We build packaging machines, lease them out and pay for their repairs ourselves. For their belt-driven axes we need an AC servo motor with a holding brake, a position encoder and two plug connectors, 3,000 a year.

1. It runs from our 400 V drives: 4 kW at 3,000 rpm, 15 Nm continuously at standstill, 41 Nm at peak, and up to 6,000 rpm for short moves.
2. The belt pulls with up to 2,000 N at the middle of the shaft end. The bearings must last 15,000 hours at 3,000 rpm under that pull. Fitting and drawing off pulleys puts up to 350 N along the shaft, either way, now and then.
3. It bolts to our machined metal frames: hole circle and spigot as on IEC flange FF215, spigot 180 j6 and 4 mm high, four 14 mm holes on a 215 mm circle. Our pulleys clamp on a smooth shaft end, 38 k6 x 80 mm, with an M12 centre thread.
4. Room: 270 mm behind the mounting face, 220 mm across, and 190 mm from the shaft's axis to the top of the connectors.
5. Our cables end in M40 x 1.5 (power) and M17 x 1 (feedback). Each must be able to leave to the rear or to either side without the motor being opened.
6. With the power off it must hold 25 Nm; 24 V is there to release it. After a restart it must know its position over 3,000 turns.
7. Protection to IP65, in air up to 40 °C, with no fan or coolant.
8. An outside earth terminal for a 4 mm² wire.
9. At most 28 kg, and it must be possible to hang it from a hoist.
10. We change encoders with the motor on the machine, and bearings and brakes in our own workshop.
11. A middle-priced product: downtime costs us more than the motor does, but we do compare prices.

---

**What the numbers ask for**

4 kW at 3,000 rpm is 4,000 / 314 = 12.7 Nm, so the 15 Nm at standstill sets the winding and the running speed sets the iron loss. The belt sets the front bearing. With no fan, heat sets most of the rest.

I choose a permanent-magnet synchronous motor whose rotor shaft is the output. The first choice is the winding. A lapped winding runs more smoothly, but its coils cross one another at both ends, which costs length and copper that makes no torque. With twelve coils, each on its own tooth, the heads stay within 14.5 mm of the stack. Ten poles go with twelve teeth.

The stator bore is 104 mm and the stack 60 mm long. At 15 Nm the shear in the gap is 15 / (2π x 0.052² x 0.06) = 14.7 kPa, a reasonable level for a motor cooled by still air; at 41 Nm it is 40 kPa. Each coil has 24 turns of 1.6 mm wire, four coils to a phase. I reckon with 1.18 Nm/A, so 15 Nm takes about 13 A. With some saturation, 41 Nm takes about 40 A.

At 6,000 rpm the induced voltage is 1.18 / √3 x 628 = 428 V, above the 400 V supply. The drive must therefore weaken the field there.

**Where the heat goes**

Ten poles give 250 Hz at 3,000 rpm and 500 Hz at 6,000. I take electrical steel M400-50A, 120 sheets of 0.5 mm. A 0.35 mm grade would lose less, but needs 171 sheets and costs more. My estimate is 120 W of iron loss at 3,000 rpm, still to be tested.

At standstill the copper gives 3 x 13² x 0.22 ohm = 112 W and the brake 24 W. A housing at 100 °C in air of 40 °C sheds about 0.2 m² x 13 W/m²K x 60 K = 156 W, so the whole is shed. At the worst angle, though, one phase makes 18.4² x 0.22 = 74 W of it; how hot its coils get has to be worked out. At 4 kW the current, drag included, falls to 11.4 A and the copper to 86 W, but iron loss and friction are added. I reckon with 0.11 Nm in the bearings and 0.17 Nm at the seal's lip, or 0.28 x 314 = 88 W, so the total is 86 + 24 + 120 + 88 = 318 W. The remaining 162 W must leave through the flange into the machine frame.

The stack is shrunk into an aluminium housing by 0.25 mm, which carries both heat and torque. Aluminium grows faster than steel, but with the housing at 100 °C and the stack at 110 °C, 0.11 mm of the shrink is left. Filled epoxy round the winding leads its heat to the iron.

**Bearings, and the way the rotor comes out**

The front bearing sits in the flange itself, so the belt's pull goes straight into the machine frame. Its centre is 66.5 mm behind the middle of the shaft end, and the bearings are 164 mm apart. The front one carries 2,000 x 230.5 / 164 = 2,811 N, or about 2,850 N with the rotor's weight. A 6209, rated at 35 kN, would last only about 10,000 hours. A 6309, rated at 55 kN, gives (55 / 2.85)³ million turns, or 40,000 hours. At 100 mm outside it also passes the 104 mm stator bore, so the rotor leaves rearward with its bearing on.

The rear bearing, a 6205, locates the shaft. The brake is screwed to the rear shield beside it. Locating at the front would set 144 mm of aluminium, from the front bearing to the brake's seat, against as much steel. When both warm by 80 K, they differ by 144 x 80 x 0.000012 = 0.14 mm, nearly half of the 0.3 mm gap. From the rear bearing to the gap it is only 35.5 mm, and there both shaft and brake are steel. The front bearing slides, and a 300 N wave spring pushes it rearward.

That holds the rotor at the brake's end of the rear bearing's play. The gap is set there with a shim, so thrust cannot close it. A keeper plate holds the rear bearing against a pull the other way.

**Rotor**

Twenty loaf-shaped magnets lie in two rows of ten. Twelve teeth and ten poles cog sixty times a turn, every 6°, so the rows are offset by 3° to cancel the main part of it. At 6,000 rpm each 28 g magnet pulls outward with 0.028 x 0.048 x 628² = 530 N. Spread round the ring, that puts about 70 MPa into the 0.4 mm glass-fibre banding, which is little for this tape. A running gap of 0.6 mm is left. The balancing discs stand 0.2 mm proud of the banding and shield it on the way through the bore.

**Castings, extrusion and seals**

One casting for flange and housing would save a joint, but needs a deep core and a long bore finished from one end. I take three pieces. The housing is a sawn 6063 extrusion, bored from both ends. Flange and rear shield are gravity die cast in A356, because they carry the bearing seats and have heavy places; those need chills in the die. The encoder cover and the adapter plate under the power connector are thin, so they are pressure die cast in A380. At 3,000 a year, the 360,000 stator sheets and as many rotor sheets pay for progressive dies.

The housing's corners are recessed so that M12 screws and their 24 mm washers reach the flange. The same recesses leave ledges for the tie screws and for two M8 lifting threads.

O-rings of 2.5 mm cord close both housing joints, squeezed from 2.5 to 2 mm. Foam gaskets close cover and plate, with steel washers that stop the squeeze at 0.5 mm. The shaft seal's main lip faces outward, against water. Its track is 0.1 mm under the bearing's seat, so the bearing passes over without marking it.

**Leads and connectors**

Both connectors are bought angle units that turn 135° each way. A ring-shaped board behind the coils joins them in star. Three plugs go in through a window in the top of the housing: phases, brake and winding sensor. Each lead has a spare loop that folds between the brake and the bore, so the connector can lie beside the window while it is plugged. The earth lead has its own screw on bare metal and is the longest, so it would part last. A second earth clamp stands on top of the flange.

**Assembly and repair**

The wound, potted stator is shrunk into the housing, and the flange is screwed on from the front. Rotor, brake and rear shield form one unit, which goes in from the rear on guide rods. The rods are needed: the discs clear the bore by only 0.4 mm and the magnets pull sideways. Encoder, cover, power connector and shaft seal follow.

For a new encoder, four cover screws come out, then its plug, two small screws and the central one. For bearings or brake, the plugs and the shaft seal are drawn and the rotor unit comes out the way it went in; a new seal goes in at the end.

**Check against the brief**

1. Ratings: to be tested. 4 kW depends on a metal frame that takes about 162 W; 6,000 rpm is for short moves only. Whether the buyer's frames take that heat, and his drives weaken the field, must be asked.
2. Bearing life: met at the front by fatigue rating, with 40,000 hours. The rear carries 811 N from the belt and 300 N from the spring, about 1.0 kN equivalent. At a rating of 14 kN that gives (14 / 1.0)³ million turns, or about 15,000 hours, with nothing to spare, so the rear is to be tested, and so is the grease. Should the bearing fall short, a 6305 must take its place, with a new seat and keeper. Thrust of 350 N: met for fitting pulleys, as 350 + 300 = 650 N is far under the 6205's static 7.8 kN; a lasting thrust would shorten the rear bearing's life.
3. Flange and shaft end: met, with a spigot of 180 x 4 mm, four 14 mm holes on 215 mm, and a shaft end of 38 x 80 mm with M12. The spigot's j6 has still to go on its drawing.
4. Room: met, with 241.5 mm behind the face, 196 mm across and 178.2 mm above the axis.
5. Connectors: met, for both at once. With the power connector turned to the rear, a feedback plug that leaves to that side must pass under it. Over a seat 4.5 mm high only 19 mm would pass, and M17 plugs are about 22 mm thick. The adapter plate's seat is therefore 10.5 mm high, which lets 19 + 2 x 6 = 31 mm pass.
6. Holding: 33 Nm by rating, released by 24 V. Its magnets weaken with heat, so the brake's maker must confirm 25 Nm at 100 °C. Position: met, over 4,096 turns.
7. IP65: to be tested. Air at 40 °C without a fan: to be tested, as under 1.
8. Earth terminal: met; it takes a 3.5 mm wire or ferrule on each side of its screw.
9. Mass: to be weighed. I first estimated 22 kg; the parts as drawn come to about 25. Lifting: met, by two M8 threads; one DIN 580 eye bears 140 kg straight up.
10. Repair: encoder, bearings and brake can be reached. How the encoder's 1:10 taper and the shrunk brake hub are drawn off must be settled before release. A new encoder needs its offset from the poles stored again. A failed winding is potted and shrunk in, so it is changed with its housing; I chose that for the better cooling; whether it suits the buyer must be asked.
11. Price: not costed. Selecting the brake shim adds hand work to each motor.

design.py (build123d, millimetres) builds the pieces and their assembly, and ends with product, the parts list, where each made piece names the folder of its shop programs. Part 1 of 3:

FILE: design.py
"""AC servo motor, frame 196: twelve single-tooth coils, ten poles, holding brake, multiturn encoder, two turnable connectors.

Pieces on the motor's axis are built along their own z, which points rearward; their x is the product's y, and their y is up.
"""

from functools import cache
from math import cos, degrees, radians, sin, tan

from build123d import *


# ---- Common
PITCH = {3: 0.5, 4: 0.7, 5: 0.8, 6: 1.0, 8: 1.25, 12: 1.75}
CLEAR = {3: 3.4, 4: 4.5, 5: 5.5, 6: 6.6, 8: 9.0}
CAP_HEAD, LOW_HEAD = {3: 5.5, 4: 7.0, 5: 8.5, 6: 10.0, 8: 13.0}, 2.8
STOCK, SKIM = 1.2, 0.6  # on the machined faces of gravity and of pressure die castings
DRAFT, CORE_DRAFT = 1.2, 3.0
LEAD_IN = 0.8
SEAT_K5, SEAT_H6 = 0.01, 0.02  # on the diameters of bearing seats
GASKET_T, GASKET_SET, GASKET_INSET = 0.8, 0.5, 0.2  # closed-cell silicone foam as cut, and as squeezed
LIMITER = (4.3, 7, GASKET_SET)  # steel washers in the gaskets, on which the screws tighten
ON_BASE, HANGING = (Align.CENTER, Align.CENTER, Align.MIN), (Align.CENTER, Align.CENTER, Align.MAX)

FLANGE_W, FLANGE_T, FLANGE_CORNER, FLANGE_CORNER_R = 196, 20, 19, 15
SPIGOT_D, SPIGOT_H = 180, 4
MOUNT_PCD, MOUNT_D = 215, 14
AXIS_HEIGHT = FLANGE_W / 2
FLANGE_WEB, RIB_T, RIBS = 5, 4, 8
RECESS_R = 85.5
SEAL_D, SEAL_W, SEAL_BOSS_TOP = 62, 7, 1.5  # lip seal DIN 3760 45 x 62 x 7; seal and boss lie behind the shaft's shoulder, clear of any hub
SEAL_FLOOR = SEAL_BOSS_TOP + SEAL_W
THROAT_D = 54
# The front bearing, a 6309, slides in its seat. 2,000 N on the shaft end put 2,850 N on it: 40,000 hours at 3,000 rpm
FRONT_BEARING, FRONT_BEARING_AT = (45, 100, 25), 14
WAVE_SPRING, WAVES = (88, 99, 1, 3), 4  # bore, outside, strip, fitted height
SPRING_FLOOR = FRONT_BEARING_AT - WAVE_SPRING[3]
CREEP_RING_AT, CREEP_RING_BORE, CREEP_GROOVE_D = 19.5, 99, 104.1  # an O-ring that keeps the outer ring from creeping round
HUB_WALL, FLANGE_HUB_R, HUB_END = 5.5, 56.5, 36.5

# ---- Both housing joints
PILOT_D, PILOT_L, PILOT_PLAY, PILOT_BORE_R = 173, 8, 0.1, 81
RING_BORE, RING_CORD, RING_GROOVE_D, RING_GROOVE_W, RING_AT = 165, 2.5, 169, 3.3, 4.4  # the ring is stretched 2.4 %
RING_LEAD_IN = (1, 2.75)  # 20 degrees
TIE_AT, TIE_L = (86.5, 53), 30
TIE_THREAD, TIE_POCKET = (24, 27), (14, 9)  # depths of thread and core hole; counterbore in the mounting face
DOWEL_AT, DOWEL_D, DOWEL_L, DOWEL_OUT = (-89, -42), 4, 10, 4
DOWEL_PRESS, DOWEL_PLAY, DOWEL_DEPTH = 0.02, 0.2, 7

# ---- Housing
HOUSING_L, HOUSING_HALF = 157, 97.5
TOP_HALF, TOP_R = 63.5, 3  # the upright band; it clears the ISO 7089 washers of M12 mounting screws
SIDE_HALF, SIDE_R = 40, 1.5  # the side bands
LEDGE, LEDGE_R = (95.5, TOP_HALF), 4  # the steps that hold the tie screws
EXTRUDED_BORE = 169
LIFT_X, LIFT_Y, LIFT_SINK = 96, 83, 9  # for DIN 580 M8 eyes: collar 20, ring 36, shank 13
LIFT_THREAD = (15, 18)  # the depth, and the hole on the far side
WINDOW_AT, WINDOW, WINDOW_R, WINDOW_DEPTH = (147.5, -14), (31, 52), 9.5, 24
PLATE_SEAT_DEPTH, PLATE_SEAT_PLAY = 0.3, 0.5  # milled and left bare: it earths the plate and its connector through the four limiters
PLATE_SEAT = HOUSING_HALF - PLATE_SEAT_DEPTH
LUG_THREAD, PLATE_THREAD = (6.5, 7.7), (7.7, 8.9)  # depths of thread and core hole
EARTH_POCKET_AT, EARTH_POCKET_W, EARTH_POCKET_DEPTH = (120, -28), 14, 7
HOUSING_AT = FLANGE_T
LABEL, LABEL_X = (70, 40, 0.2), 100

# ---- Rear shield
SHIELD_AT = HOUSING_AT + HOUSING_L
SHIELD_L, SHIELD_LEDGE_L, SHIELD_TOP_L = 35, 8.5, 28
CROWN, CROWN_R, STEP_R, EDGE_R, LEDGE_EDGE_R = 78, 390, 3, 2, 1.2
SHIELD_BAND = [(-STOCK, 97.5, 40), (12, 97.1, 39.4), (24, 96.3, 38.6), (SHIELD_L + STOCK, 94.8, 37.6)]  # along, half width, half height
SHIELD_WEB = (3, 11)
CHAMBER = [(90, 32.5, 4), (58, 32.5, 3), (58, 55, 3), (49.3, 55, 4), (49.3, 69, 3), (20, 72.5, 30)]  # a quarter of the encoder room
# The rear bearing, a 6205, locates the shaft, so that only 35 mm of steel lie between it and the brake's gap
REAR_BEARING, REAR_BEARING_AT = (25, 52, 15), 6
KEEPER_OD, KEEPER_ID, KEEPER_T, KEEPER_NIP = 76, 44, 4, 0.2  # the shield stands back by the nip, so that the keeper clamps the outer ring
KEEPER_PCD, KEEPER_SCREWS, KEEPER_BOSS_D, KEEPER_SCREW_L = 66, 4, 9, 25
BRAKE_SEAT, BRAKE_PLAY = 6, 0.05
BRAKE_PCD, BRAKE_SCREWS, BRAKE_BOSS_D, BRAKE_BOSS_TOP, BRAKE_SCREW_L = 90, 3, 14, 14, 20
ENCODER_SEAT, ENCODER_SCREW_R, ENCODER_BOSS_D, SHIELD_THROAT_D = 27, 35, 11, 42
COVER_THREAD, M3_THREAD = (9, 10.5), (7, 8)
PAD_AT, PAD_W, PAD_H, PAD_BORE, PAD_BORE_END = (44, 13.5), 28, 6, 15.5, 60  # seat of the feedback connector (across, along)

# ---- Encoder cover
COVER_AT = SHIELD_AT + SHIELD_L + GASKET_SET
COVER_T, COVER_WALL, COVER_DEPTH, DOME_R = 4, 3, 29, 500
COVER_BAND = [(-SKIM, 94.8, 37.6), (10, 88.5, 37.1), (20, 78.5, 36.4), (COVER_DEPTH + 1, 64.5, 35.6)]
COVER_SCREW_AT, COVER_SCREW_L = (56, 62), 12
NECK_HALF = TOP_HALF - 0.7

# ---- Adapter plate and connectors (product x, y)
PLATE_AT, PLATE_HALF, PLATE_T, PLATE_R = (136, -15), (36, 39), 6.5, 10
PLATE_SCREW_EDGE, PLATE_SCREW_L, PLATE_NOTCH, PLATE_NOTCH_DEPTH = 8, 12, 13, 1.5
PLATE_HOLES = [(sx * (PLATE_HALF[0] - PLATE_SCREW_EDGE), sy * (PLATE_HALF[1] - PLATE_SCREW_EDGE)) for sx in (1, -1) for sy in (1, -1)]
PLATE_RIM, PLATE_ROOM_DEPTH, SEAT_THREAD = 7, 3, (8.1, 9.2)
POWER_AT, SEAT_W, SEAT_H, SEAT_BORE = (146, -12), 43, 10.5, 32  # so high that the feedback plug passes under the power connector
POWER = dict(flange=40, flange_t=5, pitch=32, screw=4, scallop=5.2, collar=40, collar_h=18.5, socket=33, neck=26, bore=22, axis=40.5, mouth_at=55.5, ring=(34, 1.5))  # M40 x 1.5
SIGNAL = dict(flange=26, flange_t=2.5, pitch=20, screw=3, scallop=3.1, collar=21, collar_h=5.5, socket=17, neck=12, bore=9.6, axis=15, mouth_at=23, ring=(17, 1.5))  # M17 x 1
SWIVEL, SWIVEL_LUG, SWIVEL_PLAY = 135, 10, 0.05  # degrees each way, the stop lug's width in degrees
POWER_PINS = [(8, 0), (0, 8), (-8, 0), (0, -8)]  # W, earth, V, U
BRAKE_PINS, SENSOR_PINS = [(6.4, 6.4), (-6.4, 6.4)], [(6.4, -6.4), (-6.4, -6.4)]
SIGNAL_PINS, SIGNAL_PIN_R = 8, 4
ELBOW_R, ELBOW_TOP, BARREL_R, BARREL_AT, ELBOW_SCREW_AT, ELBOW_SCREW_SEAT = 16, 60, 21, 24, (28.5, 16.5), 50
SIGNAL_R, SIGNAL_TOP, MOUTH_RING, MOUTH_RING_AT, SEAM = 10.3, 24, (15, 1.5), 3.4, 0.3
POWER_INSERT_D, POWER_INSERT_AT, POWER_INSERT_L, SWIVEL_RING_AT = 32, 34, 24, 14.5
SIGNAL_INSERT_D, SIGNAL_INSERT_AT, SIGNAL_INSERT_L = 13, 14, 13

# ---- Outside earth clamp: the saddle straddles a block that is let into the flange, and takes a wire or ferrule of 3.5 on each side of its screw
EARTH_X, EARTH_BASE, EARTH_PLAY = 10, (10, 12, 6), 0.2
EARTH_SHEET, EARTH_BEND_R, EARTH_LEG = 1.2, 0.6, 5.5
EARTH_SADDLE = (EARTH_BASE[0], EARTH_BASE[1] + 2 * (EARTH_PLAY + EARTH_SHEET), EARTH_LEG)
EARTH_LAND = 0.8  # the block's two upper edges are broken, to clear the saddle's bends
EARTH_SCREW_L, EARTH_THREAD, EARTH_BOSS_D = 20, (13.5, 15), 16
LOCK_WASHERS = {4: (4.3, 9, 0.5), 5: (5.3, 10, 0.5)}  # DIN 137
SADDLE_TOP = EARTH_BASE[2] + EARTH_SHEET
EARTH_TOP, EARTH_SLOT, EARTH_SLOT_R = FLANGE_W / 2 - 1.5, (EARTH_BASE[0] + EARTH_PLAY, 17), 2.2  # a bare slot
EARTH_SEAT = Plane((0, EARTH_TOP, EARTH_X), x_dir=(0, 0, 1), z_dir=(0, 1, 0))

# ---- Stator
STACK_AT, STACK_L, SHEET_T = 54, 60, 0.5
SHEETS = round(STACK_L / SHEET_T)
# Shrunk into the housing at 180 C. With the housing at 100 C and the stack at 110 C, 0.11 of the shrink is left, which holds 1,600 Nm
STATOR_OD, STATOR_BORE, STATOR_SHRINK = 172, 104, 0.25
NOTCH_W, NOTCH_FLOOR = 4.2, 83  # takes the key of the stacking and shrinking fixtures
TEETH, FIRST_TOOTH, TOOTH_W, SHOE_BACK, SLOT_FLOOR, SLOT_MOUTH, SLOT_R = 12, 10, 16, 56.5, 75.5, 4, 0.6  # the first tooth's place is in degrees
LINER_T, LINER_LIP, LINER_CUFF = 0.25, 5, 3  # the cuff stands out of each end of the stack, and laps the cap's flanks and both its walls
CAP_CROWN, CAP_WALL = 5.5, 1.6
CAP_INNER, CAP_OUTER = (25, 11), (38, 14.5)  # width and height of the two coil walls
POST_END, POST_W = 80.5, 4.2  # the cap's three posts: two grip the coil's ends, one carries the pegs
PEG_R, PEG_D, PEG_PLAY, PEG_HOLE, PEG_L = 78.5, 2.5, 0.1, 2.7, (3, 4.5)  # into the stack, and through the board
COIL_HALF, COIL_BEND_R = TOOTH_W / 2 + LINER_T, CAP_CROWN - LINER_CUFF  # the first layer lies on the liner
COPPER_D, WIRE_D, WIRE_PITCH, OUTER_TURN = 1.6, 1.66, 1.73, 74.35  # the wire bare, and over its enamel
# The places that each layer fills, counted from the slot's floor. Between two coils 5.6 stay free for the needle, more than the slot's mouth
LAYERS = [range(10), range(8, 0, -1), range(2, 5), range(3, 0, -1)]
END_AT, END_KNEE, END_BEND_R = 78, 10.2, 3  # the coil's ends step out at 45 degrees into their posts
BOARD_AT = STACK_AT + STACK_L + CAP_OUTER[1]
BOARD_OD, BOARD_ID, BOARD_T, LEAD_HOLE, LEAD_OUT = 164, 114, 2, 1.95, 1
HEADER, HEADER_AT, HEADER_PITCH, HEADER_PIN_D, HEADER_FOOT = (9, 24, 12), (-9, 70), 7.5, 1.7, (20, 6, 3.5)
SENSOR, SENSOR_TOOTH, SENSOR_SUNK, SENSOR_NOTCH = (4.5, 3, 14), 3, 4, 3.4
RESIN_OD, RESIN_BORE, RESIN_MOUTH, RESIN_FRONT, RESIN_COVER = 168, 104.6, 111, 15.5, 2.5  # its ends: before the stack, and over the board

# ---- Rotor
POLES, CORE_FLAT, CORE_NIB, CORE_BORE, CORE_PLAY = 10, 45, 1, 45, 0.04
CORE_HOLE_D, CORE_HOLE_R, CORE_KEY = 12, 34, (8, 2.5)
ROW_OFFSET = 3  # degrees between the two rows of magnets
MAGNET_W, MAGNET_T, MAGNET_EDGE, GLUE_LINE = 26, 6, 2.2, 0.05
BAND_T = 0.4
DISC_D, DISC_T, DISC_HOLES, DISC_HOLE_D, DISC_HOLE_R = 103.2, 6, 12, 6, 41  # larger than the banding, which it shields on the way through the stator
CORE_SPARE = 2  # of seat behind the rear disc, for the scatter of sheets and discs

# ---- Shaft: end to DIN 748, 38 k6 x 80, with a DIN 332 M12 centre thread
SHAFT_D, SHAFT_END, SHAFT_THREAD, SHAFT_DRILL = 38, 80, 28, 35
SEAL_TRACK_D = 44.9  # h11 for the seal, and under the seat of the bearing that passes over it
COLLAR_D, HUB_SEAT_D, HUB_SHRINK, WAIST_D = 54, 35, 0.05, 31  # the brake's hub is shrunk on, H6/s6
HUB_AT, HUB_L = STACK_AT + STACK_L + DISC_T + CORE_SPARE, 24
HUB_KEY, HUB_KEYWAY_DEPTH = (10, 8, 18), 5  # DIN 6885 A
TAIL_END = 202
CIRCLIPS = {35: (33, 1.5, 1.6, 3.9), 25: (23.9, 1.2, 1.3, 3)}  # DIN 471: groove, thickness, groove width, ring width
TAPER_D, TAPER_L, TAIL_THREAD, TAIL_DRILL = 9.25, 11, 26, 30  # encoder taper 1:10

# ---- Brake (released) and encoder
# The wave spring holds the rotor at the brake's end of the rear bearing's play, and the gap is set there: no thrust can close it
BRAKE_D, BRAKE_L, BRAKE_BORE, BRAKE_GAP = 120, 35, 56, 0.3
POLE_D, POLE_L, BRAKE_RECESS = 118, 5, (78, 5)
ARMATURE_T, ARMATURE_SPRING_T, HUB_FLANGE_T, HUB_D = 6, 0.5, 6, 52
SHIM_T, SHIM_OD = 0.5, 118  # one or two of the set 0.3, 0.4, 0.5, 0.6 and 0.8
GUARD_L, GUARD_BORE, GUARD_WALL, GUARD_PLAY, GUARD_LEAD_IN = 19, 121, 1.8, 0.1, 0.6
BRAKE_AT = SHIELD_AT + BRAKE_SEAT - SHIM_T - BRAKE_L
ENCODER_D, ENCODER_BODY, ENCODER_SHAFT_D, ENCODER_SHAFT_L, ENCODER_SPRING_T = 56, (5.5, 32), 12, 22, 0.4
BRAKE_COIL, BRAKE_MAGNET = (37, 53, 18), (54, 23, 5)  # inner and outer radius and depth; inner radius, place and thickness
SMALL_PLUG, PLUG_H, LUG_T, LUG_REACH, ENCODER_SCREW_L = (4, 8, 5), 7, 0.8, 13, 45
TINY_PLUG, PLUG_WALL, SOCKET_H = (3, 5, 4), 1.2, 12
BRAKE_SOCKET = Plane((3, 67, 10), x_dir=(0, 0, 1), z_dir=(0, 1, 0))  # under the window
ENCODER_SOCKET = Plane((35, 0, 22), x_dir=(0, 0, 1), z_dir=(1, 0, 0))


def corners(x, y):
    return [(x, y), (-x, y), (-x, -y), (x, -y)]


def polar(r, angle):
    return r * cos(radians(angle)), r * sin(radians(angle))


def turned_by(point, angle):
    """A point (x, y) or (x, y, corner radius), turned about the origin."""
    c, s = cos(radians(angle)), sin(radians(angle))
    return (point[0] * c - point[1] * s, point[0] * s + point[1] * c, *point[2:])


def four_quarters(quarter):
    """An outline from its first quarter, mirrored about both axes."""
    half = quarter + [(-x, y, *r) for x, y, *r in quarter[::-1]]
    return half + [(x, -y, *r) for x, y, *r in half[::-1]]


def outline(points, plane=Plane.XY):
    """A sketch through points (x, y) or (x, y, corner radius)."""
    if sum(a[0] * b[1] - b[0] * a[1] for a, b in zip(points, points[1:] + points[:1])) < 0:
        points = points[::-1]
    with BuildSketch(plane) as sketch:
        Polygon(*[p[:2] for p in points], align=None)
        for radius in {p[2] for p in points if len(p) > 2}:
            spots = [Vector(p[:2]) for p in points if p[2:] == (radius,)]
            fillet([v for v in sketch.vertices() if any((Vector(v) - s).length < 1e-4 for s in spots)], radius)
    return sketch.sketch


def section(points):
    """Half a section (r, z), to revolve about z."""
    return outline(points, Plane.XZ)


def lean(depth, angle=CORE_DRAFT):
    return depth * tan(radians(angle))


def tap_drill(d):
    return round(d - PITCH[d] + 0.001, 1)


@cache
def blind_hole(d, depth, thread=0, thread_depth=0, point=True):
    """A drilled hole from z = 0 downward, tapped or not."""
    mouth = [(thread / 2, 0), (thread / 2, -thread_depth), (d / 2, -thread_depth)] if thread else [(d / 2, 0)]
    with BuildPart() as hole:
        revolve(section([(0, 0), *mouth, (d / 2, -depth), (0, -depth - 0.3 * d * point)]), Axis.Z)
    return hole.part


def tapped(d, thread_depth, drill_depth, point=True):
    return blind_hole(tap_drill(d), drill_depth, d, thread_depth, point)


def post(d, foot, tip, draft=DRAFT):
    """A round boss or core pin, d across at its tip, that widens toward its foot."""
    with BuildPart() as cone:
        revolve(section([(0, foot), (d / 2 + lean(abs(tip - foot), draft), foot), (d / 2, tip), (0, tip)]), Axis.Z)
    return cone.part


def rib(r0, r1, foot, tip):
    """A radial rib along x."""
    root = RIB_T / 2 + lean(abs(tip - foot)) / 2
    crest = root - lean(abs(tip - foot))
    with BuildPart() as blade:
        extrude(outline([(-root, foot), (root, foot), (crest, tip, 1), (-crest, tip, 1)], Plane.YZ.offset(r0)), r1 - r0)
    return blade.part


def pilot_contour(face, way):
    """(r, z) from the joint face over the pilot with its O-ring groove to the pilot's end."""
    r, groove = (PILOT_D - PILOT_PLAY) / 2, RING_GROOVE_D / 2
    a, b = RING_AT - RING_GROOVE_W / 2, RING_AT + RING_GROOVE_W / 2
    steps = [(r, 0), (r, a), (groove, a), (groove, b), (r, b), (r, PILOT_L - LEAD_IN), (r - LEAD_IN, PILOT_L)]
    return [(x, face + way * z) for x, z in steps]


def band(rows, wall=0.0):
    """The side band that runs across shield and cover, lofted through its rows."""
    with BuildPart() as body:
        for along, half_width, half_height in rows:
            with BuildSketch(Plane.XY.offset(along)):
                RectangleRounded(2 * (half_width - 1.4 * wall), 2 * (half_height - wall), EDGE_R + 0.5)
        loft()
    return body.part


def band_blends(rows):
    """The four coves between the side band and the upright one, lofted through rows (along, half width of the upright band, half height of the side band)."""
    with BuildPart() as body:
        for along, x, y in rows:
            with BuildSketch(Plane.XY.offset(along)):
                add(outline(four_quarters([(x + STEP_R + 1, y - 1), (x + STEP_R, y - 0.2), (x - 0.2, y - 0.2, STEP_R), (x - 0.2, y + STEP_R), (x - 1, y + STEP_R + 1)])))
        loft(ruled=True)
    return body.part


# ---------------------------------------------------------------- Flange
FLANGE_REACH = 130  # a radius beyond every corner
MOUNT_HOLES = [polar(MOUNT_PCD / 2, 45 + 90 * i) for i in range(4)]
SPIGOT_CONTOUR = [(SPIGOT_D / 2, 0), (SPIGOT_D / 2, 0.5 - SPIGOT_H), (SPIGOT_D / 2 - 0.5, -SPIGOT_H)]
SEAL_CONTOUR = [(SEAL_D / 2 + 0.6, SEAL_BOSS_TOP), (SEAL_D / 2, SEAL_BOSS_TOP + 1.2), (SEAL_D / 2, SEAL_FLOOR), (THROAT_D / 2 - 2, SEAL_FLOOR)]
FRONT_SEAT_R = (FRONT_BEARING[1] + SEAT_H6) / 2
FRONT_SEAT_CONTOUR = [(FRONT_SEAT_R + LEAD_IN, HUB_END), (FRONT_SEAT_R, HUB_END - LEAD_IN), (FRONT_SEAT_R, SPRING_FLOOR), (THROAT_D / 2 - 2, SPRING_FLOOR)]
CREEP_GROOVE = (CREEP_RING_AT - RING_GROOVE_W / 2, CREEP_RING_AT + RING_GROOVE_W / 2)


@cache
def flange_casting():
    half, back, web = FLANGE_W / 2, FLANGE_T + STOCK, FLANGE_T - FLANGE_WEB
    hub, seal, seat, boss, shelf = FLANGE_HUB_R, SEAL_D / 2 - STOCK, FRONT_SEAT_R - STOCK, SEAL_D / 2 + HUB_WALL, SEAL_FLOOR - 2
    spigot, pilot, hub_end, pilot_end = SPIGOT_D / 2 + STOCK, PILOT_D / 2 + STOCK, HUB_END + STOCK, FLANGE_T + PILOT_L + STOCK
    with BuildPart() as part:
        corner = [(half, half - FLANGE_CORNER, FLANGE_CORNER_R), (half - FLANGE_CORNER, half, FLANGE_CORNER_R)]
        extrude(outline(four_quarters(corner), Plane.XY.offset(back).reverse()), back + STOCK, taper=DRAFT)
        Cylinder(RECESS_R + 1, 3 * back, mode=Mode.SUBTRACT)
        # Spigot, web, pilot and the hub for seal and bearing
        revolve(section([
            (spigot, -SPIGOT_H - STOCK), (spigot + 0.3, 0), (spigot + 0.3, FLANGE_T), (pilot + 0.3, FLANGE_T), (pilot, pilot_end),
            (PILOT_BORE_R + 0.4, pilot_end), (PILOT_BORE_R, FLANGE_T, 1.5), (hub + 0.5, FLANGE_T, 1.5), (hub, hub_end),
            (seat, hub_end), (seat - 0.9, SPRING_FLOOR + STOCK, 1.5),
            (THROAT_D / 2 + 0.3, SPRING_FLOOR + STOCK), (THROAT_D / 2, SEAL_FLOOR - STOCK), (seal - 0.4, SEAL_FLOOR - STOCK, 1.5), (seal, SEAL_BOSS_TOP - STOCK),
            (boss, SEAL_BOSS_TOP - STOCK), (boss + 0.4, shelf, 1.5), (hub - 0.3, shelf, 2), (hub + 0.3, web, 1.5),
            (RECESS_R - 1, web, 1.5), (RECESS_R, -SPIGOT_H - STOCK)]), Axis.Z)
        with PolarLocations(0, RIBS, 180 / RIBS):
            add(rib(hub - 2, RECESS_R + 1.5, web + 1, shelf + 2))
        with PolarLocations(0, RIBS // 2, 45):
            add(rib(hub - 1, PILOT_BORE_R + 2, FLANGE_T - 1, FLANGE_T + 6))
        with Locations((0, RECESS_R)):
            add(post(EARTH_BOSS_D, web + 1, EARTH_X - EARTH_BOSS_D / 2))
        # Pockets that the housing hides
        for sx, sy in corners(1, 1):
            pocket = [(59, 93, 3), (26, 93, 1.5), (45, 81, 20), (59, 71, 2)]
            extrude(outline([(sx * x, sy * y, r) for x, y, r in pocket], Plane.XY.offset(back).reverse()), back - FLANGE_WEB, taper=2.5, mode=Mode.SUBTRACT)
        with Locations(*MOUNT_HOLES):
            add(post(MOUNT_D - 4.2, -STOCK, back, 2.5), mode=Mode.SUBTRACT)
    return part.part


def make_flange():
    far, front, rear = FLANGE_REACH, -SPIGOT_H - 2, HUB_END + 2
    with BuildPart() as part:
        add(flange_casting())
        revolve(section([(far, 0), *SPIGOT_CONTOUR, (FLANGE_HUB_R, -SPIGOT_H), (FLANGE_HUB_R, SEAL_BOSS_TOP), *SEAL_CONTOUR, *FRONT_SEAT_CONTOUR[::-1],
                         (PILOT_BORE_R - 3, HUB_END), (PILOT_BORE_R - 3, FLANGE_T + PILOT_L), *pilot_contour(FLANGE_T, 1)[::-1], (far, FLANGE_T),
                         (far, rear), (0, rear), (0, front), (far, front)]), Axis.Z, mode=Mode.SUBTRACT)
        with Locations(*MOUNT_HOLES):
            Hole(MOUNT_D / 2)
        revolve(section([(r, z) for r, ends in ((FRONT_SEAT_R - 1, CREEP_GROOVE), (CREEP_GROOVE_D / 2, CREEP_GROOVE[::-1])) for z in ends]), Axis.Z, mode=Mode.SUBTRACT)
        with Locations(*corners(*TIE_AT)):
            Hole(CLEAR[8] / 2)
            Cylinder(TIE_POCKET[0] / 2, TIE_POCKET[1], align=ON_BASE, mode=Mode.SUBTRACT)
        with Locations((*DOWEL_AT, FLANGE_T)):
            add(blind_hole(DOWEL_D + DOWEL_PLAY, DOWEL_OUT + 1), mode=Mode.SUBTRACT)
        with BuildSketch(EARTH_SEAT):
            RectangleRounded(*EARTH_SLOT, EARTH_SLOT_R)
        extrude(amount=2, mode=Mode.SUBTRACT)
        with Locations(EARTH_SEAT):
            add(tapped(5, *EARTH_THREAD), mode=Mode.SUBTRACT)
    return part.part


# ---------------------------------------------------------------- Housing
LEDGE_QUARTER = [(*LEDGE, LEDGE_R), (TOP_HALF, LEDGE[1], LEDGE_R), (TOP_HALF, HOUSING_HALF, TOP_R)]
HOUSING_PROFILE = four_quarters([(HOUSING_HALF, SIDE_HALF, SIDE_R), (LEDGE[0], SIDE_HALF, 0.4), *LEDGE_QUARTER])
STATOR_STOP = STACK_AT + STACK_L - HOUSING_AT
FRONT_BORE_CONTOUR = [(PILOT_D / 2 + RING_LEAD_IN[0], 0), (PILOT_D / 2, RING_LEAD_IN[1]), (PILOT_D / 2, PILOT_L + 4), (STATOR_OD / 2, PILOT_L + 6),
                      (STATOR_OD / 2, STATOR_STOP), (EXTRUDED_BORE / 2, STATOR_STOP)]
REAR_BORE_CONTOUR = [(PILOT_D / 2 + RING_LEAD_IN[0], HOUSING_L), (PILOT_D / 2, HOUSING_L - RING_LEAD_IN[1]),
                     (PILOT_D / 2, HOUSING_L - PILOT_L - 1), (EXTRUDED_BORE / 2, HOUSING_L - PILOT_L - 1)]
PLATE_SCREWS = [(PLATE_AT[0] + x, PLATE_AT[1] + y) for x, y in PLATE_HOLES]
PLATE_SEAT_SIZE = (*(2 * (half + PLATE_SEAT_PLAY) for half in PLATE_HALF), PLATE_R + PLATE_SEAT_PLAY)


def on_housing(x, y, height=HOUSING_HALF):
    """A place on top of the housing, given by the product's x and y."""
    return Plane((y, height, x - HOUSING_AT), x_dir=(0, 0, 1), z_dir=(0, 1, 0))


def make_housing():
    with BuildPart() as part:
        extrude(outline(HOUSING_PROFILE), HOUSING_L)
        revolve(section([(0, 0), *FRONT_BORE_CONTOUR, *REAR_BORE_CONTOUR[::-1], (0, HOUSING_L)]), Axis.Z, mode=Mode.SUBTRACT)
        with Locations(*[Location((*p, z), (turn, 0, 0)) for p in corners(*TIE_AT) for z, turn in ((0, 180), (HOUSING_L, 0))]):
            add(tapped(8, *TIE_THREAD), mode=Mode.SUBTRACT)
        with Locations(Location((*DOWEL_AT, 0), (180, 0, 0)), (*DOWEL_AT, HOUSING_L)):
            add(blind_hole(DOWEL_D - 0.2, DOWEL_DEPTH + 0.6, DOWEL_D - DOWEL_PRESS, DOWEL_DEPTH), mode=Mode.SUBTRACT)
        # Seat of the adapter plate, window over the three sockets, and pocket of the inside earth screw
        with BuildSketch(on_housing(*PLATE_AT)):
            RectangleRounded(*PLATE_SEAT_SIZE)
        extrude(amount=-PLATE_SEAT_DEPTH, mode=Mode.SUBTRACT)
        with BuildSketch(on_housing(*WINDOW_AT)):
            RectangleRounded(*WINDOW, WINDOW_R)
        extrude(amount=-WINDOW_DEPTH, mode=Mode.SUBTRACT)
        with BuildSketch(on_housing(0, 0)):
            SlotArc(Edge.make_line(EARTH_POCKET_AT, POWER_AT), EARTH_POCKET_W)
        extrude(amount=-EARTH_POCKET_DEPTH, mode=Mode.SUBTRACT)
        with Locations(on_housing(*EARTH_POCKET_AT, HOUSING_HALF - EARTH_POCKET_DEPTH)):
            add(tapped(4, *LUG_THREAD), mode=Mode.SUBTRACT)
        with Locations(*[on_housing(*p, PLATE_SEAT) for p in PLATE_SCREWS]):
            add(tapped(4, *PLATE_THREAD), mode=Mode.SUBTRACT)
        with Locations(*[on_housing(LIFT_X, side * LIFT_Y, LEDGE[1]) for side in (1, -1)]):
            add(tapped(8, *LIFT_THREAD), mode=Mode.SUBTRACT)
            Cone(0, LIFT_SINK / 2, LIFT_SINK / 2, align=HANGING, mode=Mode.SUBTRACT)
    return part.part


# ---------------------------------------------------------------- Rear shield
BRAKE_HOLES = [polar(BRAKE_PCD / 2, 360 / BRAKE_SCREWS * i) for i in range(BRAKE_SCREWS)]
KEEPER_HOLES = [polar(KEEPER_PCD / 2, 45 + 360 / KEEPER_SCREWS * i) for i in range(KEEPER_SCREWS)]
ENCODER_HOLES = [(0, ENCODER_SCREW_R), (0, -ENCODER_SCREW_R)]
REAR_SEAT_R = (REAR_BEARING[1] + SEAT_H6) / 2
REAR_SHOULDER, KEEPER_FACE = REAR_BEARING_AT + REAR_BEARING[2], REAR_BEARING_AT + KEEPER_NIP
BRAKE_SEAT_R, BRAKE_RIM_AT = (BRAKE_D + BRAKE_PLAY) / 2, SHIELD_WEB[0]
REAR_SEAT_CONTOUR = [(BRAKE_RECESS[0] / 2, BRAKE_SEAT), (KEEPER_OD / 2 + 0.5, KEEPER_FACE), (REAR_SEAT_R + LEAD_IN, KEEPER_FACE), (REAR_SEAT_R, KEEPER_FACE + LEAD_IN),
                     (REAR_SEAT_R, REAR_SHOULDER), (SHIELD_THROAT_D / 2 - 2, REAR_SHOULDER)]
BRAKE_SEAT_CONTOUR = [(BRAKE_SEAT_R + 1.5, BRAKE_RIM_AT - 1), (BRAKE_SEAT_R, BRAKE_RIM_AT + 0.5), (BRAKE_SEAT_R, BRAKE_SEAT)]
PAD_TOP = HOUSING_HALF + PAD_H


def on_pad(along=0.0, across=0.0, height=PAD_TOP):
    return Plane((PAD_AT[0] + across, height, PAD_AT[1] + along), x_dir=(0, 0, 1), z_dir=(0, 1, 0))


@cache
def shield_skin():
    base, length = Plane.XY.offset(-STOCK), SHIELD_L + 2 * STOCK
    with BuildPart() as part:
        extrude(outline(four_quarters([(TOP_HALF, HOUSING_HALF, TOP_R)]), base), length, taper=DRAFT)
        step = section([(CROWN_R + 0.3, SHIELD_TOP_L, STEP_R), (CROWN_R, SHIELD_L + 2), (CROWN_R + 40, SHIELD_L + 2), (CROWN_R + 40, SHIELD_TOP_L)])
        for side in (1, -1):
            centre = Pos(0, side * (CROWN - CROWN_R))
            revolve(centre * step, Axis(centre.position, (0, 0, 1)), mode=Mode.SUBTRACT)
        fillet([e for e in part.edges() if SHIELD_TOP_L - 0.01 < e.center().Z < SHIELD_L and (abs(e.center().X) > 60 or abs(e.center().Y) > 90)], EDGE_R)
        with BuildPart() as ledges:
            extrude(outline(four_quarters(LEDGE_QUARTER), base), SHIELD_LEDGE_L + STOCK, taper=DRAFT)
            fillet(ledges.faces().sort_by(Axis.Z)[-1].edges(), LEDGE_EDGE_R)
        add(band(SHIELD_BAND))
        add(band_blends([(z, TOP_HALF - lean(z + STOCK, DRAFT), half_height) for z, _, half_height in SHIELD_BAND]))
        with BuildSketch(base):
            with Locations((PAD_AT[0], PAD_TOP + STOCK + 0.6 - 8)):
                RectangleRounded(PAD_W + 1, 16, 1)
        extrude(amount=SHIELD_TOP_L - 0.5 + STOCK, taper=DRAFT)
    return part.part


def pad_core():
    """The way for the feedback leads and their plug, from the pad down into the encoder room, as cast."""
    return on_pad().location * post(PAD_BORE - 5, 2, PAD_BORE_END - PAD_TOP, 1.5)


@cache
def shield_casting():
    front, back = SHIELD_WEB
    pilot, hub, seat, top = PILOT_D / 2 + STOCK, REAR_SEAT_R + HUB_WALL, REAR_SEAT_R - STOCK, SHIELD_L + STOCK
    with BuildPart() as part:
        add(shield_skin())
        # Brake room, encoder room and pockets
        revolve(section([(pilot + 0.3, 0), (pilot, -PILOT_L - STOCK), (PILOT_BORE_R - 1, -PILOT_L - STOCK), (PILOT_BORE_R - 1, 0)]), Axis.Z)
        revolve(section([(0, -PILOT_L - 2), (PILOT_BORE_R + 0.4, -PILOT_L - 2), (PILOT_BORE_R - 0.3, front, 2),
                         (BRAKE_SEAT_R - STOCK, front), (BRAKE_SEAT_R - STOCK - 0.5, BRAKE_SEAT - STOCK), (0, BRAKE_SEAT - STOCK)]), Axis.Z, mode=Mode.SUBTRACT)
        extrude(outline(four_quarters(CHAMBER), Plane.XY.offset(top).reverse()), top - back, taper=2.2, mode=Mode.SUBTRACT)
        for sx, sy in corners(1, 1):
            pocket = [(58.5, 93, 3), (24, 93, 1.5), (45, 79.5, 20), (58.5, 75.5, 3)]
            if (sx, sy) != (1, 1):
                extrude(outline([(sx * x, sy * y, r) for x, y, r in pocket], Plane.XY.offset(-STOCK)), SHIELD_TOP_L - 4, taper=2.2, mode=Mode.SUBTRACT)
        # Bearing hub, ribs and bosses
        revolve(section([(0, back - 1), (hub + 3, back - 1), (hub + 3, back), (hub + 0.2, back, 1.5), (hub - 0.4, ENCODER_SEAT + STOCK), (0, ENCODER_SEAT + STOCK)]), Axis.Z)
        with PolarLocations(0, 2, 90):
            add(rib(hub - 2, CROWN - 4, back - 1, back + 8))
        add(Rot(0, 0, 180) * rib(hub - 2, CROWN + 14, back - 1, back + 6))
        with Locations(*ENCODER_HOLES):
            add(post(ENCODER_BOSS_D, back - 1, ENCODER_SEAT + STOCK))
        with Locations(*KEEPER_HOLES):
            add(post(KEEPER_BOSS_D, back - 1, ENCODER_SEAT + STOCK))
        with Locations(*BRAKE_HOLES):
            add(post(BRAKE_BOSS_D, back - 1, BRAKE_BOSS_TOP))
        revolve(section([(0, 0), (seat, 0), (seat - 0.8, REAR_SHOULDER - STOCK, 1.5), (SHIELD_THROAT_D / 2, REAR_SHOULDER - STOCK),
                         (SHIELD_THROAT_D / 2 + 0.3, ENCODER_SEAT + 2), (0, ENCODER_SEAT + 2)]), Axis.Z, mode=Mode.SUBTRACT)
        add(pad_core(), mode=Mode.SUBTRACT)
    return part.part


def make_rear_shield():
    far, front = FLANGE_REACH, -PILOT_L - 2
    with BuildPart() as part:
        add(shield_casting())
        revolve(section([(far, 0), *pilot_contour(0, -1), (PILOT_BORE_R - 3, -PILOT_L), (BRAKE_SEAT_CONTOUR[0][0], -PILOT_L), *BRAKE_SEAT_CONTOUR, *REAR_SEAT_CONTOUR,
                         (REAR_SEAT_CONTOUR[-1][0], ENCODER_SEAT), (ENCODER_SCREW_R + 8, ENCODER_SEAT), (ENCODER_SCREW_R + 8, SHIELD_L), (far, SHIELD_L), (far, SHIELD_L + 2), (0, SHIELD_L + 2), (0, front), (far, front)]),
                Axis.Z, mode=Mode.SUBTRACT)
        with Locations(*corners(*TIE_AT)):
            Hole(CLEAR[8] / 2)
        with Locations(*BRAKE_HOLES):
            Hole(CLEAR[6] / 2)
        with Locations(*KEEPER_HOLES):
            Hole(CLEAR[4] / 2)
        with Locations(*[(x, y, SHIELD_L) for x, y in corners(*COVER_SCREW_AT)]):
            add(tapped(4, *COVER_THREAD), mode=Mode.SUBTRACT)
        with Locations(*[(x, y, ENCODER_SEAT) for x, y in ENCODER_HOLES]):
            add(tapped(3, *M3_THREAD), mode=Mode.SUBTRACT)
        with Locations(Location((*DOWEL_AT, 0), (180, 0, 0))):
            add(blind_hole(DOWEL_D + DOWEL_PLAY, DOWEL_OUT + 1), mode=Mode.SUBTRACT)
        with Locations(on_pad()):
            Box(40, 40, 4, align=ON_BASE, mode=Mode.SUBTRACT)
            add(blind_hole(PAD_BORE, PAD_TOP - PAD_BORE_END, point=False), mode=Mode.SUBTRACT)
        with Locations(*[on_pad(*p) for p in corners(SIGNAL["pitch"] / 2, SIGNAL["pitch"] / 2)]):
            add(tapped(3, *M3_THREAD), mode=Mode.SUBTRACT)
    return part.part


# ---------------------------------------------------------------- Encoder cover and gaskets
def neck_outline(plane=Plane.XY, inset=0.0):
    with BuildSketch(plane) as sketch:
        Rectangle(2 * (NECK_HALF - inset), FLANGE_W)
        for side in (1, -1):
            with Locations((0, side * (CROWN - CROWN_R))):
                Circle(CROWN_R - inset, mode=Mode.INTERSECT)
        fillet(sketch.vertices(), EDGE_R)
    return sketch.sketch


def dome(apex):
    """All that lies in front of the cover's rear face."""
    r = FLANGE_REACH
    with BuildPart() as body:
        with BuildSketch(Plane.XZ):
            with BuildLine():
                arc = CenterArc((0, apex - DOME_R), DOME_R, 75, 15)
                Polyline(arc @ 1, (0, -10), (r, -10), arc @ 0)
            make_face()
        revolve(axis=Axis.Z)
    return body.part


@cache
def cover_casting():
    with BuildPart() as bulge:
        add(band(COVER_BAND))
        add(dome(COVER_DEPTH), mode=Mode.INTERSECT)
        fillet(bulge.faces().sort_by(Axis.Z)[-1].edges(), 1.2)
    with BuildPart() as room:
        add(band(COVER_BAND, COVER_WALL))
        add(dome(COVER_DEPTH - COVER_WALL), mode=Mode.INTERSECT)
        fillet(room.faces().sort_by(Axis.Z)[-1].edges(), 1.5)
    with BuildPart() as part:
        extrude(neck_outline(Plane.XY.offset(-SKIM)), COVER_T + SKIM, taper=CORE_DRAFT)
        fillet(part.faces().sort_by(Axis.Z)[-1].edges(), 1.2)
        add(bulge.part)
        add(band_blends([(z, NECK_HALF - lean(z + SKIM), COVER_BAND[0][2] - lean(z + SKIM, 2.7)) for z in (-SKIM, COVER_T - 1.2)]))
        add(room.part, mode=Mode.SUBTRACT)
        with Locations(*corners(*COVER_SCREW_AT)):
            add(post(CLEAR[4] - 1.4, COVER_T, -SKIM, 4.5), mode=Mode.SUBTRACT)
    return part.part


def make_cover():
    with BuildPart() as part:
        add(cover_casting())
        split(bisect_by=Plane.XY)
        with Locations(*corners(*COVER_SCREW_AT)):
            Hole(CLEAR[4] / 2)
    return part.part


def make_cover_gasket():
    inset, (_, half_width, half_height) = GASKET_INSET, COVER_BAND[0]
    with BuildPart() as part:
        with BuildSketch():
            add(neck_outline(inset=inset))
            RectangleRounded(2 * (half_width - inset), 2 * (half_height - inset), EDGE_R)
            add(outline(four_quarters(CHAMBER)), mode=Mode.SUBTRACT)
            with Locations(*corners(*COVER_SCREW_AT)):
                Circle(LIMITER[1] / 2, mode=Mode.SUBTRACT)
        extrude(amount=GASKET_T)
    return part.part


# ---------------------------------------------------------------- Adapter plate
SEAT_AT = (POWER_AT[0] - PLATE_AT[0], POWER_AT[1] - PLATE_AT[1])
SEAT_TOP = PLATE_T + SEAT_H
SEAT_SCREWS = [(SEAT_AT[0] + x, SEAT_AT[1] + y) for x, y in corners(POWER["pitch"] / 2, POWER["pitch"] / 2)]
PLATE_ROOM_OUTLINE = four_quarters([(PLATE_HALF[0] - PLATE_RIM - a, PLATE_HALF[1] - PLATE_RIM - b, 3) for a, b in ((0, 11), (11, 0))])


@cache
def plate_casting():
    with BuildPart() as part:
        extrude(outline(four_quarters([(*PLATE_HALF, PLATE_R)]), Plane.XY.offset(-SKIM)), PLATE_T + SKIM, taper=2)
        chamfer(part.faces().sort_by(Axis.Z)[-1].edges(), LEAD_IN)
        with BuildSketch(Plane.XY.offset(PLATE_T).reverse()):
            with Locations(*corners(*PLATE_HALF)):
                RectangleRounded(2 * PLATE_NOTCH, 2 * PLATE_NOTCH, 5)
        extrude(amount=PLATE_NOTCH_DEPTH, taper=10, mode=Mode.SUBTRACT)
        with BuildSketch(Plane.XY.offset(PLATE_T - 2)):
            with Locations(SEAT_AT):
                RectangleRounded(SEAT_W, SEAT_W, 3)
        extrude(amount=SEAT_H + SKIM + 2, taper=2.5)
        # Room for the leads
        extrude(outline(PLATE_ROOM_OUTLINE, Plane.XY.offset(-SKIM)), PLATE_ROOM_DEPTH + SKIM, taper=6, mode=Mode.SUBTRACT)
        with Locations(*SEAT_SCREWS):
            add(post(2.5, SEAT_TOP + SKIM, SEAT_TOP - 4, 4), mode=Mode.SUBTRACT)
        with Locations(SEAT_AT):
            add(post(SEAT_BORE - 1.5, SEAT_TOP + SKIM, PLATE_ROOM_DEPTH, CORE_DRAFT), mode=Mode.SUBTRACT)
        with Locations(*PLATE_HOLES):
            add(post(CLEAR[4] - 1.5, PLATE_T - PLATE_NOTCH_DEPTH, -SKIM, 5), mode=Mode.SUBTRACT)
    return part.part


def make_adapter_plate():
    with BuildPart() as part:
        add(plate_casting())
        split(bisect_by=Plane.XY)
        split(bisect_by=Plane.XY.offset(SEAT_TOP), keep=Keep.BOTTOM)
        with Locations(*PLATE_HOLES):
            Hole(CLEAR[4] / 2)
        with Locations(*[(x, y, SEAT_TOP) for x, y in SEAT_SCREWS]):
            add(tapped(4, *SEAT_THREAD, point=False), mode=Mode.SUBTRACT)
    return part.part


def make_plate_gasket():
    with BuildPart() as part:
        with BuildSketch():
            RectangleRounded(2 * (PLATE_HALF[0] - GASKET_INSET), 2 * (PLATE_HALF[1] - GASKET_INSET), PLATE_R)
            add(outline(PLATE_ROOM_OUTLINE), mode=Mode.SUBTRACT)
            with Locations(*PLATE_HOLES):
                Circle(LIMITER[1] / 2, mode=Mode.SUBTRACT)
        extrude(amount=GASKET_T)
    return part.part


# ---------------------------------------------------------------- Connectors (bought); z up from the seat, mouth toward +x
def sector(r, half_angle):
    """A slice of a disc, symmetric about +x."""
    with BuildSketch() as sketch:
        with BuildLine():
            arc = CenterArc((0, 0), r, -half_angle, 2 * half_angle)
            Polyline(arc @ 1, (0, 0), arc @ 0)
        make_face()
    return sketch.sketch


def scallops(size, z0, z1):
    """Room for the driver over the four screws."""
    with BuildPart() as room:
        with BuildSketch(Plane.XY.offset(z0)):
            with Locations(*corners(size["pitch"] / 2, size["pitch"] / 2)):
                Circle(size["scallop"])
        extrude(amount=z1 - z0)
    return room.part


def ledge_height(size):
    return 0.7 * size["flange_t"]


def make_connector_flange(size):
    neck, (ring_d, cord), ledge = size["neck"] / 2, size["ring"], ledge_height(size)
    with BuildPart() as part:
        with BuildSketch():
            RectangleRounded(size["flange"], size["flange"], 0.75 * size["screw"])
        extrude(amount=size["flange_t"])
        with BuildSketch():
            Circle(size["collar"] / 2 - 0.1)
        extrude(amount=size["collar_h"])
        chamfer(part.faces().sort_by(Axis.Z)[-1].edges(), 0.4)
        add(scallops(size, size["flange_t"], size["collar_h"]), mode=Mode.SUBTRACT)
        # Socket for the neck, track of the stop lug and seal groove
        revolve(section([(0, 0), (neck + SWIVEL_PLAY, 0), (neck + SWIVEL_PLAY, ledge), (size["socket"] / 2, ledge), (size["socket"] / 2, size["collar_h"]), (0, size["collar_h"])]), Axis.Z, mode=Mode.SUBTRACT)
        extrude(sector(neck + 0.9, SWIVEL + SWIVEL_LUG / 2), ledge, mode=Mode.SUBTRACT)
        with BuildSketch():
            Circle(ring_d / 2 + 1.25 * cord)
            Circle(ring_d / 2 - 0.1 * cord, mode=Mode.SUBTRACT)
        extrude(amount=0.78 * cord, mode=Mode.SUBTRACT)
        with Locations(*corners(size["pitch"] / 2, size["pitch"] / 2)):
            Hole(CLEAR[size["screw"]] / 2)
    return part.part


def sleeve_top(size):
    return 0.6 * size["collar_h"]


def swivel_neck(size):
    """The elbow's neck, with the bead that keeps it in its flange and the stop lug."""
    neck, socket, top = size["neck"] / 2, size["socket"] / 2 - SWIVEL_PLAY, size["collar_h"] + 1
    with BuildPart() as part:
        revolve(section([(0, -1.2), (neck + 0.6, -1.2), (neck + 1.2, -0.6), (neck + 1.2, -SWIVEL_PLAY), (neck, -SWIVEL_PLAY), (neck, sleeve_top(size)),
                         (socket, sleeve_top(size)), (socket, top), (0, top)]), Axis.Z)
        extrude(Pos(0, 0, -0.3) * sector(neck + 0.8, SWIVEL_LUG / 2), ledge_height(size) + 0.1)
    return part.part


def make_friction_sleeve(size):
    """Holds the elbow where it is set; it is squeezed between neck and flange, and drawn just touching"""
    with BuildPart() as part:
        with BuildSketch():
            Circle(size["socket"] / 2)
            Circle(size["neck"] / 2, mode=Mode.SUBTRACT)
        extrude(amount=sleeve_top(size) - ledge_height(size) - SWIVEL_PLAY)
    return part.part


def along_mouth(size, x=0.0):
    return Plane((x, 0, size["axis"]), x_dir=(0, 1, 0), z_dir=(1, 0, 0))

def make_power_elbow():
    size, foot = POWER, POWER["collar_h"] + SWIVEL_PLAY
    ring_top, axis, end = foot + 4.5, POWER["axis"], POWER["mouth_at"]
    mouth_axis, mouth = Axis((0, 0, axis), (1, 0, 0)), along_mouth(size).location
    with BuildPart() as head:
        with BuildSketch(Plane.XY.offset(foot + 2)):
            Circle(ELBOW_R)
            with Locations((BARREL_AT / 2 + 0.5, 0)):
                Rectangle(BARREL_AT + 1, 2 * ELBOW_R - 3.5)
        extrude(amount=ELBOW_TOP - foot - 2)
        chamfer(head.faces().sort_by(Axis.Z)[-1].edges(), 0.5)
        revolve(mouth * section([(0, -20), (30, -20), (30, 0), (25, 13), (BARREL_R + 0.4, BARREL_AT), (BARREL_R - 1, BARREL_AT + 1), (0, BARREL_AT + 1)]), mouth_axis, mode=Mode.INTERSECT)
    with BuildPart() as barrel:
        revolve(mouth * section([(0, 13), (BARREL_R, 13), (BARREL_R, 40), (BARREL_R - 0.6, end - 3.5), (BARREL_R + 1.3, end - 1.2), (BARREL_R + 1.3, end - 0.5), (BARREL_R, end), (0, end)]), mouth_axis)
        # Only its chin reaches back to the upright part
        extrude(outline([(12, foot + 3), (16, foot + 7), (20, foot + 11, 4), (BARREL_AT, foot + 12, 1.5), (BARREL_AT, 70), (12, 70)], Plane.XZ), 30, both=True, mode=Mode.SUBTRACT)
        extrude(outline([(BARREL_AT - 1, ELBOW_TOP), (40, axis + BARREL_R), (40, 70), (BARREL_AT - 1, 70)], Plane.XZ), 30, both=True, mode=Mode.SUBTRACT)
    with BuildPart() as part:
        revolve(section([(0, foot), (size["collar"] / 2 - 0.1, foot), (size["collar"] / 2 - 0.1, ring_top - 1.5), (size["collar"] / 2 - 1, ring_top - 1), (size["collar"] / 2 - 1.5, ring_top),
                         (ELBOW_R - 1, ring_top + 1), (0, ring_top + 1)]), Axis.Z)
        add(scallops(size, foot, ring_top + 1), mode=Mode.SUBTRACT)
        with Locations((0, size["collar"] / 2, foot), (0, -size["collar"] / 2, foot)):
            Box(1.6, 2, 6, mode=Mode.SUBTRACT)
        add(swivel_neck(size))
        add(head.part)
        add(barrel.part)
        with BuildSketch(Plane.XY.offset(axis - 2.5)):  # lug on the back
            with Locations((-ELBOW_R + 1, 0)):
                RectangleRounded(11, 13, 2)
        extrude(amount=ELBOW_TOP - axis + 2.2)
        extrude(outline([(41, axis + BARREL_R - 0.5), (end - 1.5, axis + BARREL_R + 2), (end - 1.5, axis + BARREL_R - 2)], Plane.XZ), 2, both=True)  # arrow for the plug
        with Locations((43, 0, axis)):  # parting rib
            Box(20, 2 * BARREL_R + 0.6, 1)
        for side in (1, -1):  # the two screws that join the shells, in their pockets
            with Locations((ELBOW_SCREW_AT[0], side * ELBOW_SCREW_AT[1], ELBOW_SCREW_SEAT)):
                with Locations((0, side * 3, 10)):
                    Box(8, 6, 20, mode=Mode.SUBTRACT)
                Cylinder(4, 20, align=ON_BASE, mode=Mode.SUBTRACT)
                Cone(3.6, 3.9, 6, align=HANGING)
                Cylinder(3.6, 1.6, align=ON_BASE)
                with Locations((0, 0, 1.6)):
                    Cone(3.6, 2, 0.9, align=ON_BASE)
                with Locations((0, side * 1.5, -19)):
                    Box(4.4, 6, 15, align=HANGING, mode=Mode.SUBTRACT)
                with Locations((0, -side * 1.5, -19)):
                    Cylinder(2.2, 15, align=HANGING, mode=Mode.SUBTRACT)
            with BuildSketch(Plane.XY.offset(ELBOW_SCREW_SEAT + 1)):
                with Locations((ELBOW_SCREW_AT[0], side * ELBOW_SCREW_AT[1])):
                    RegularPolygon(1.4, 6)
            extrude(amount=2, mode=Mode.SUBTRACT)
            with Locations((36, side * 15.5, axis - 13)):
                Box(6, 4, 0.8)
        with BuildPart(mode=Mode.SUBTRACT):  # seam between the shells
            revolve(mouth * section([(BARREL_R - SEAM, 33 - SEAM), (BARREL_R + 1, 33 - SEAM), (BARREL_R + 1, 33), (BARREL_R - SEAM, 33)]), mouth_axis)
            with Locations((33, 0, axis - 0.5)):
                Box(2, 3 * BARREL_R, 12, align=HANGING, mode=Mode.INTERSECT)
        # Ways for the leads, seat of the insert and groove of the swivel seal
        with Locations((0, 0, -2)):
            Cylinder(size["bore"] / 2, axis + size["bore"] / 2 + 4, align=ON_BASE, mode=Mode.SUBTRACT)
        revolve(mouth * section([(0, 0), (11.5, 0), (11.5, POWER_INSERT_AT), (POWER_INSERT_D / 2, POWER_INSERT_AT), (POWER_INSERT_D / 2, end), (0, end)]), mouth_axis, mode=Mode.SUBTRACT)
        groove = size["socket"] / 2 - 1.2
        revolve(section([(groove, SWIVEL_RING_AT - 1), (groove + 2, SWIVEL_RING_AT - 1), (groove + 2, SWIVEL_RING_AT + 1), (groove, SWIVEL_RING_AT + 1)]), Axis.Z, mode=Mode.SUBTRACT)
    return part.part


def thread_crests(r, start, pitch, count):
    """The interrupted thread of a quick-lock mouth."""
    return [p for i in range(count) for p in ((r - 0.55 * pitch, start + i * pitch), (r, start + (i + 0.4) * pitch), (r, start + (i + 0.6) * pitch))] + [(r - 0.55 * pitch, start + count * pitch)]


def make_power_mouth():
    bore = POWER_INSERT_D / 2
    with BuildPart() as part:
        revolve(section([(bore, 0), (20.4, 0), (20.4, 1.4), (19.9, 1.7), (20.4, 2), (20.4, 3.4), (19.3, 4), *thread_crests(20.1, 7, 1.5, 5), (19.2, 17.4), (18.6, 18), (17.5, 18), (17.5, 2.5), (bore, 2.5)]), Axis.Z)
        with Locations((20.4, 0, 12), (-20.4, 0, 12)):
            Box(2.3, 20, 13, mode=Mode.SUBTRACT)
    return part.part


def make_power_insert():
    with BuildPart() as part:
        with BuildSketch():
            Circle(POWER_INSERT_D / 2)
            with Locations(*POWER_PINS):
                Circle(3.6 / 2, mode=Mode.SUBTRACT)
            with Locations(*BRAKE_PINS, *SENSOR_PINS):
                Circle(2 / 2, mode=Mode.SUBTRACT)
        extrude(amount=POWER_INSERT_L)
    return part.part


def make_pin(d, length):
    with BuildPart() as part:
        Cylinder(d / 2, length, align=ON_BASE)
        chamfer(part.edges().sort_by(Axis.Z)[-1], d / 4)
    return part.part


def make_signal_elbow():
    size, foot, end = SIGNAL, SIGNAL["collar_h"] + SWIVEL_PLAY, SIGNAL["mouth_at"]
    mouth_axis = Axis((0, 0, size["axis"]), (1, 0, 0))
    with BuildPart() as part:
        with BuildSketch(Plane.XY.offset(foot)):
            Circle(SIGNAL_R)
            with Locations((-SIGNAL_R + 1.5, 0)):
                RectangleRounded(5, 7, 1)
            Rectangle(1.2, 2 * SIGNAL_R + 1)
        extrude(amount=SIGNAL_TOP - foot)
        revolve(along_mouth(size).location * section([(0, 2), (9.2, 2), (9.2, 13.5), (10.6, 14), (10.2, end - 3), (10.4, end - 1), (9.6, end), (0, end)]), mouth_axis)
        for side in (1, -1):  # cheeks that join the barrel to the upright part, each with its seam
            cheek = Plane.XZ.offset(side * 8)
            extrude(outline([(1, size["axis"] + 4), (1, size["axis"] - 2), (7, size["axis"] - 6), (13, size["axis"] - 4), (13, size["axis"] + 4)], cheek), 2.5, both=True)
            seam = [(2, size["axis"] + 4), (5.5, size["axis"]), (5.5, size["axis"] - 6)]
            extrude(outline(seam + [(x + SEAM, z) for x, z in seam[::-1]], Plane.XZ.offset(side * 10.5)), SEAM, both=True, mode=Mode.SUBTRACT)
        add(scallops(size, 0, SIGNAL_TOP + 2), mode=Mode.SUBTRACT)
        split(bisect_by=Plane.XY.offset(SIGNAL_TOP), keep=Keep.BOTTOM)
        add(swivel_neck(size))
        with Locations((0, 0, -2)):  # ways for the leads
            Cylinder(size["bore"] / 2, size["axis"] + size["bore"] / 2 + 3, align=ON_BASE, mode=Mode.SUBTRACT)
        revolve(along_mouth(size).location * section([(0, 0), (5.3, 0), (5.3, SIGNAL_INSERT_AT), (SIGNAL_INSERT_D / 2, SIGNAL_INSERT_AT), (SIGNAL_INSERT_D / 2, end), (0, end)]), mouth_axis, mode=Mode.SUBTRACT)
    return part.part


def make_signal_mouth():
    bore = SIGNAL_INSERT_D / 2
    with BuildPart() as part:
        revolve(section([(bore, 0), (9.3, 0), (9.3, 2.5), (MOUTH_RING[0] / 2, 2.5), (MOUTH_RING[0] / 2, 4.3), (8, 4.3), *thread_crests(8.5, 5.5, 1, 4), (7.9, 13.5), (7.5, 14), (7, 14), (7, 4), (bore, 4)]), Axis.Z)
        with Locations((8.9, 0, 9), (-8.9, 0, 9)):
            Box(2, 10, 10, mode=Mode.SUBTRACT)
    return part.part


def make_signal_insert():
    with BuildPart() as part:
        with BuildSketch():
            Circle(SIGNAL_INSERT_D / 2)
            with PolarLocations(SIGNAL_PIN_R, SIGNAL_PINS):
                Circle(1 / 2, mode=Mode.SUBTRACT)
        extrude(amount=SIGNAL_INSERT_L)
    return part.part


# ---------------------------------------------------------------- Outside earth clamp and rating plate
def make_earth_saddle():
    length, width, height = EARTH_SADDLE
    w, t, r = width / 2, EARTH_SHEET, EARTH_BEND_R
    with BuildPart() as part:
        extrude(outline([(-w, 0), (-w, height, t + r), (w, height, t + r), (w, 0), (w - t, 0), (w - t, height - t, r), (t - w, height - t, r), (t - w, 0)], Plane.YZ), length / 2, both=True)
        Hole(CLEAR[5] / 2)
    return part.part


def make_earth_plate():
    """The block under the saddle."""
    with BuildPart() as part:
        Box(*EARTH_BASE, align=ON_BASE)
        chamfer(part.edges().filter_by(Axis.X).group_by(Axis.Z)[-1], EARTH_LAND)
        Hole(CLEAR[5] / 2)
    return part.part


def make_rating_plate():
    with BuildPart() as part:
        with BuildSketch():
            RectangleRounded(*LABEL[:2], 2)
        extrude(amount=LABEL[2])
    return part.part


# ---------------------------------------------------------------- Stator; a tooth points along x
HALF_PITCH = 180 / TEETH
TOOTH_ANGLES = [FIRST_TOOTH + 2 * HALF_PITCH * i for i in range(TEETH)]


def slot_wall(inset=0.0):
    """One side of a slot that lies along x: back of the shoe, flank of the tooth, floor."""
    flank, radius = TOOTH_W / 2 + inset, SLOT_R - inset
    wall = [turned_by(p, -HALF_PITCH) for p in ((SHOE_BACK + inset, flank, radius), (SLOT_FLOOR - inset, flank, radius))]
    return wall + [((SLOT_FLOOR - inset) / cos(radians(HALF_PITCH)), 0, 2 - inset)]


def mirrored(wall):
    return wall + [(x, -y, *r) for x, y, *r in wall[-2::-1]]


MOUTH_END = (SHOE_BACK - SLOT_MOUTH / 2 * sin(radians(HALF_PITCH))) / cos(radians(HALF_PITCH))
SLOT = mirrored([(STATOR_BORE / 2 - 2, -SLOT_MOUTH / 2), (MOUTH_END, -SLOT_MOUTH / 2), *slot_wall()])
NOTCH = [(NOTCH_FLOOR, -NOTCH_W / 2, 0.5), (STATOR_OD / 2 + 1.2, -NOTCH_W / 2, 0.5), (STATOR_OD / 2 + 1.2, NOTCH_W / 2, 0.5), (NOTCH_FLOOR, NOTCH_W / 2, 0.5)]


def make_stator_sheet():
    with BuildPart() as part:
        with BuildSketch():
            Circle((STATOR_OD + STATOR_SHRINK) / 2)
            Circle(STATOR_BORE / 2, mode=Mode.SUBTRACT)
            with PolarLocations(0, TEETH, HALF_PITCH):
                add(outline(SLOT), mode=Mode.SUBTRACT)
            with PolarLocations(PEG_R, TEETH):
                Circle((PEG_D + PEG_PLAY) / 2, mode=Mode.SUBTRACT)
            add(outline(NOTCH), mode=Mode.SUBTRACT)
        extrude(amount=SHEET_T)
    return part.part
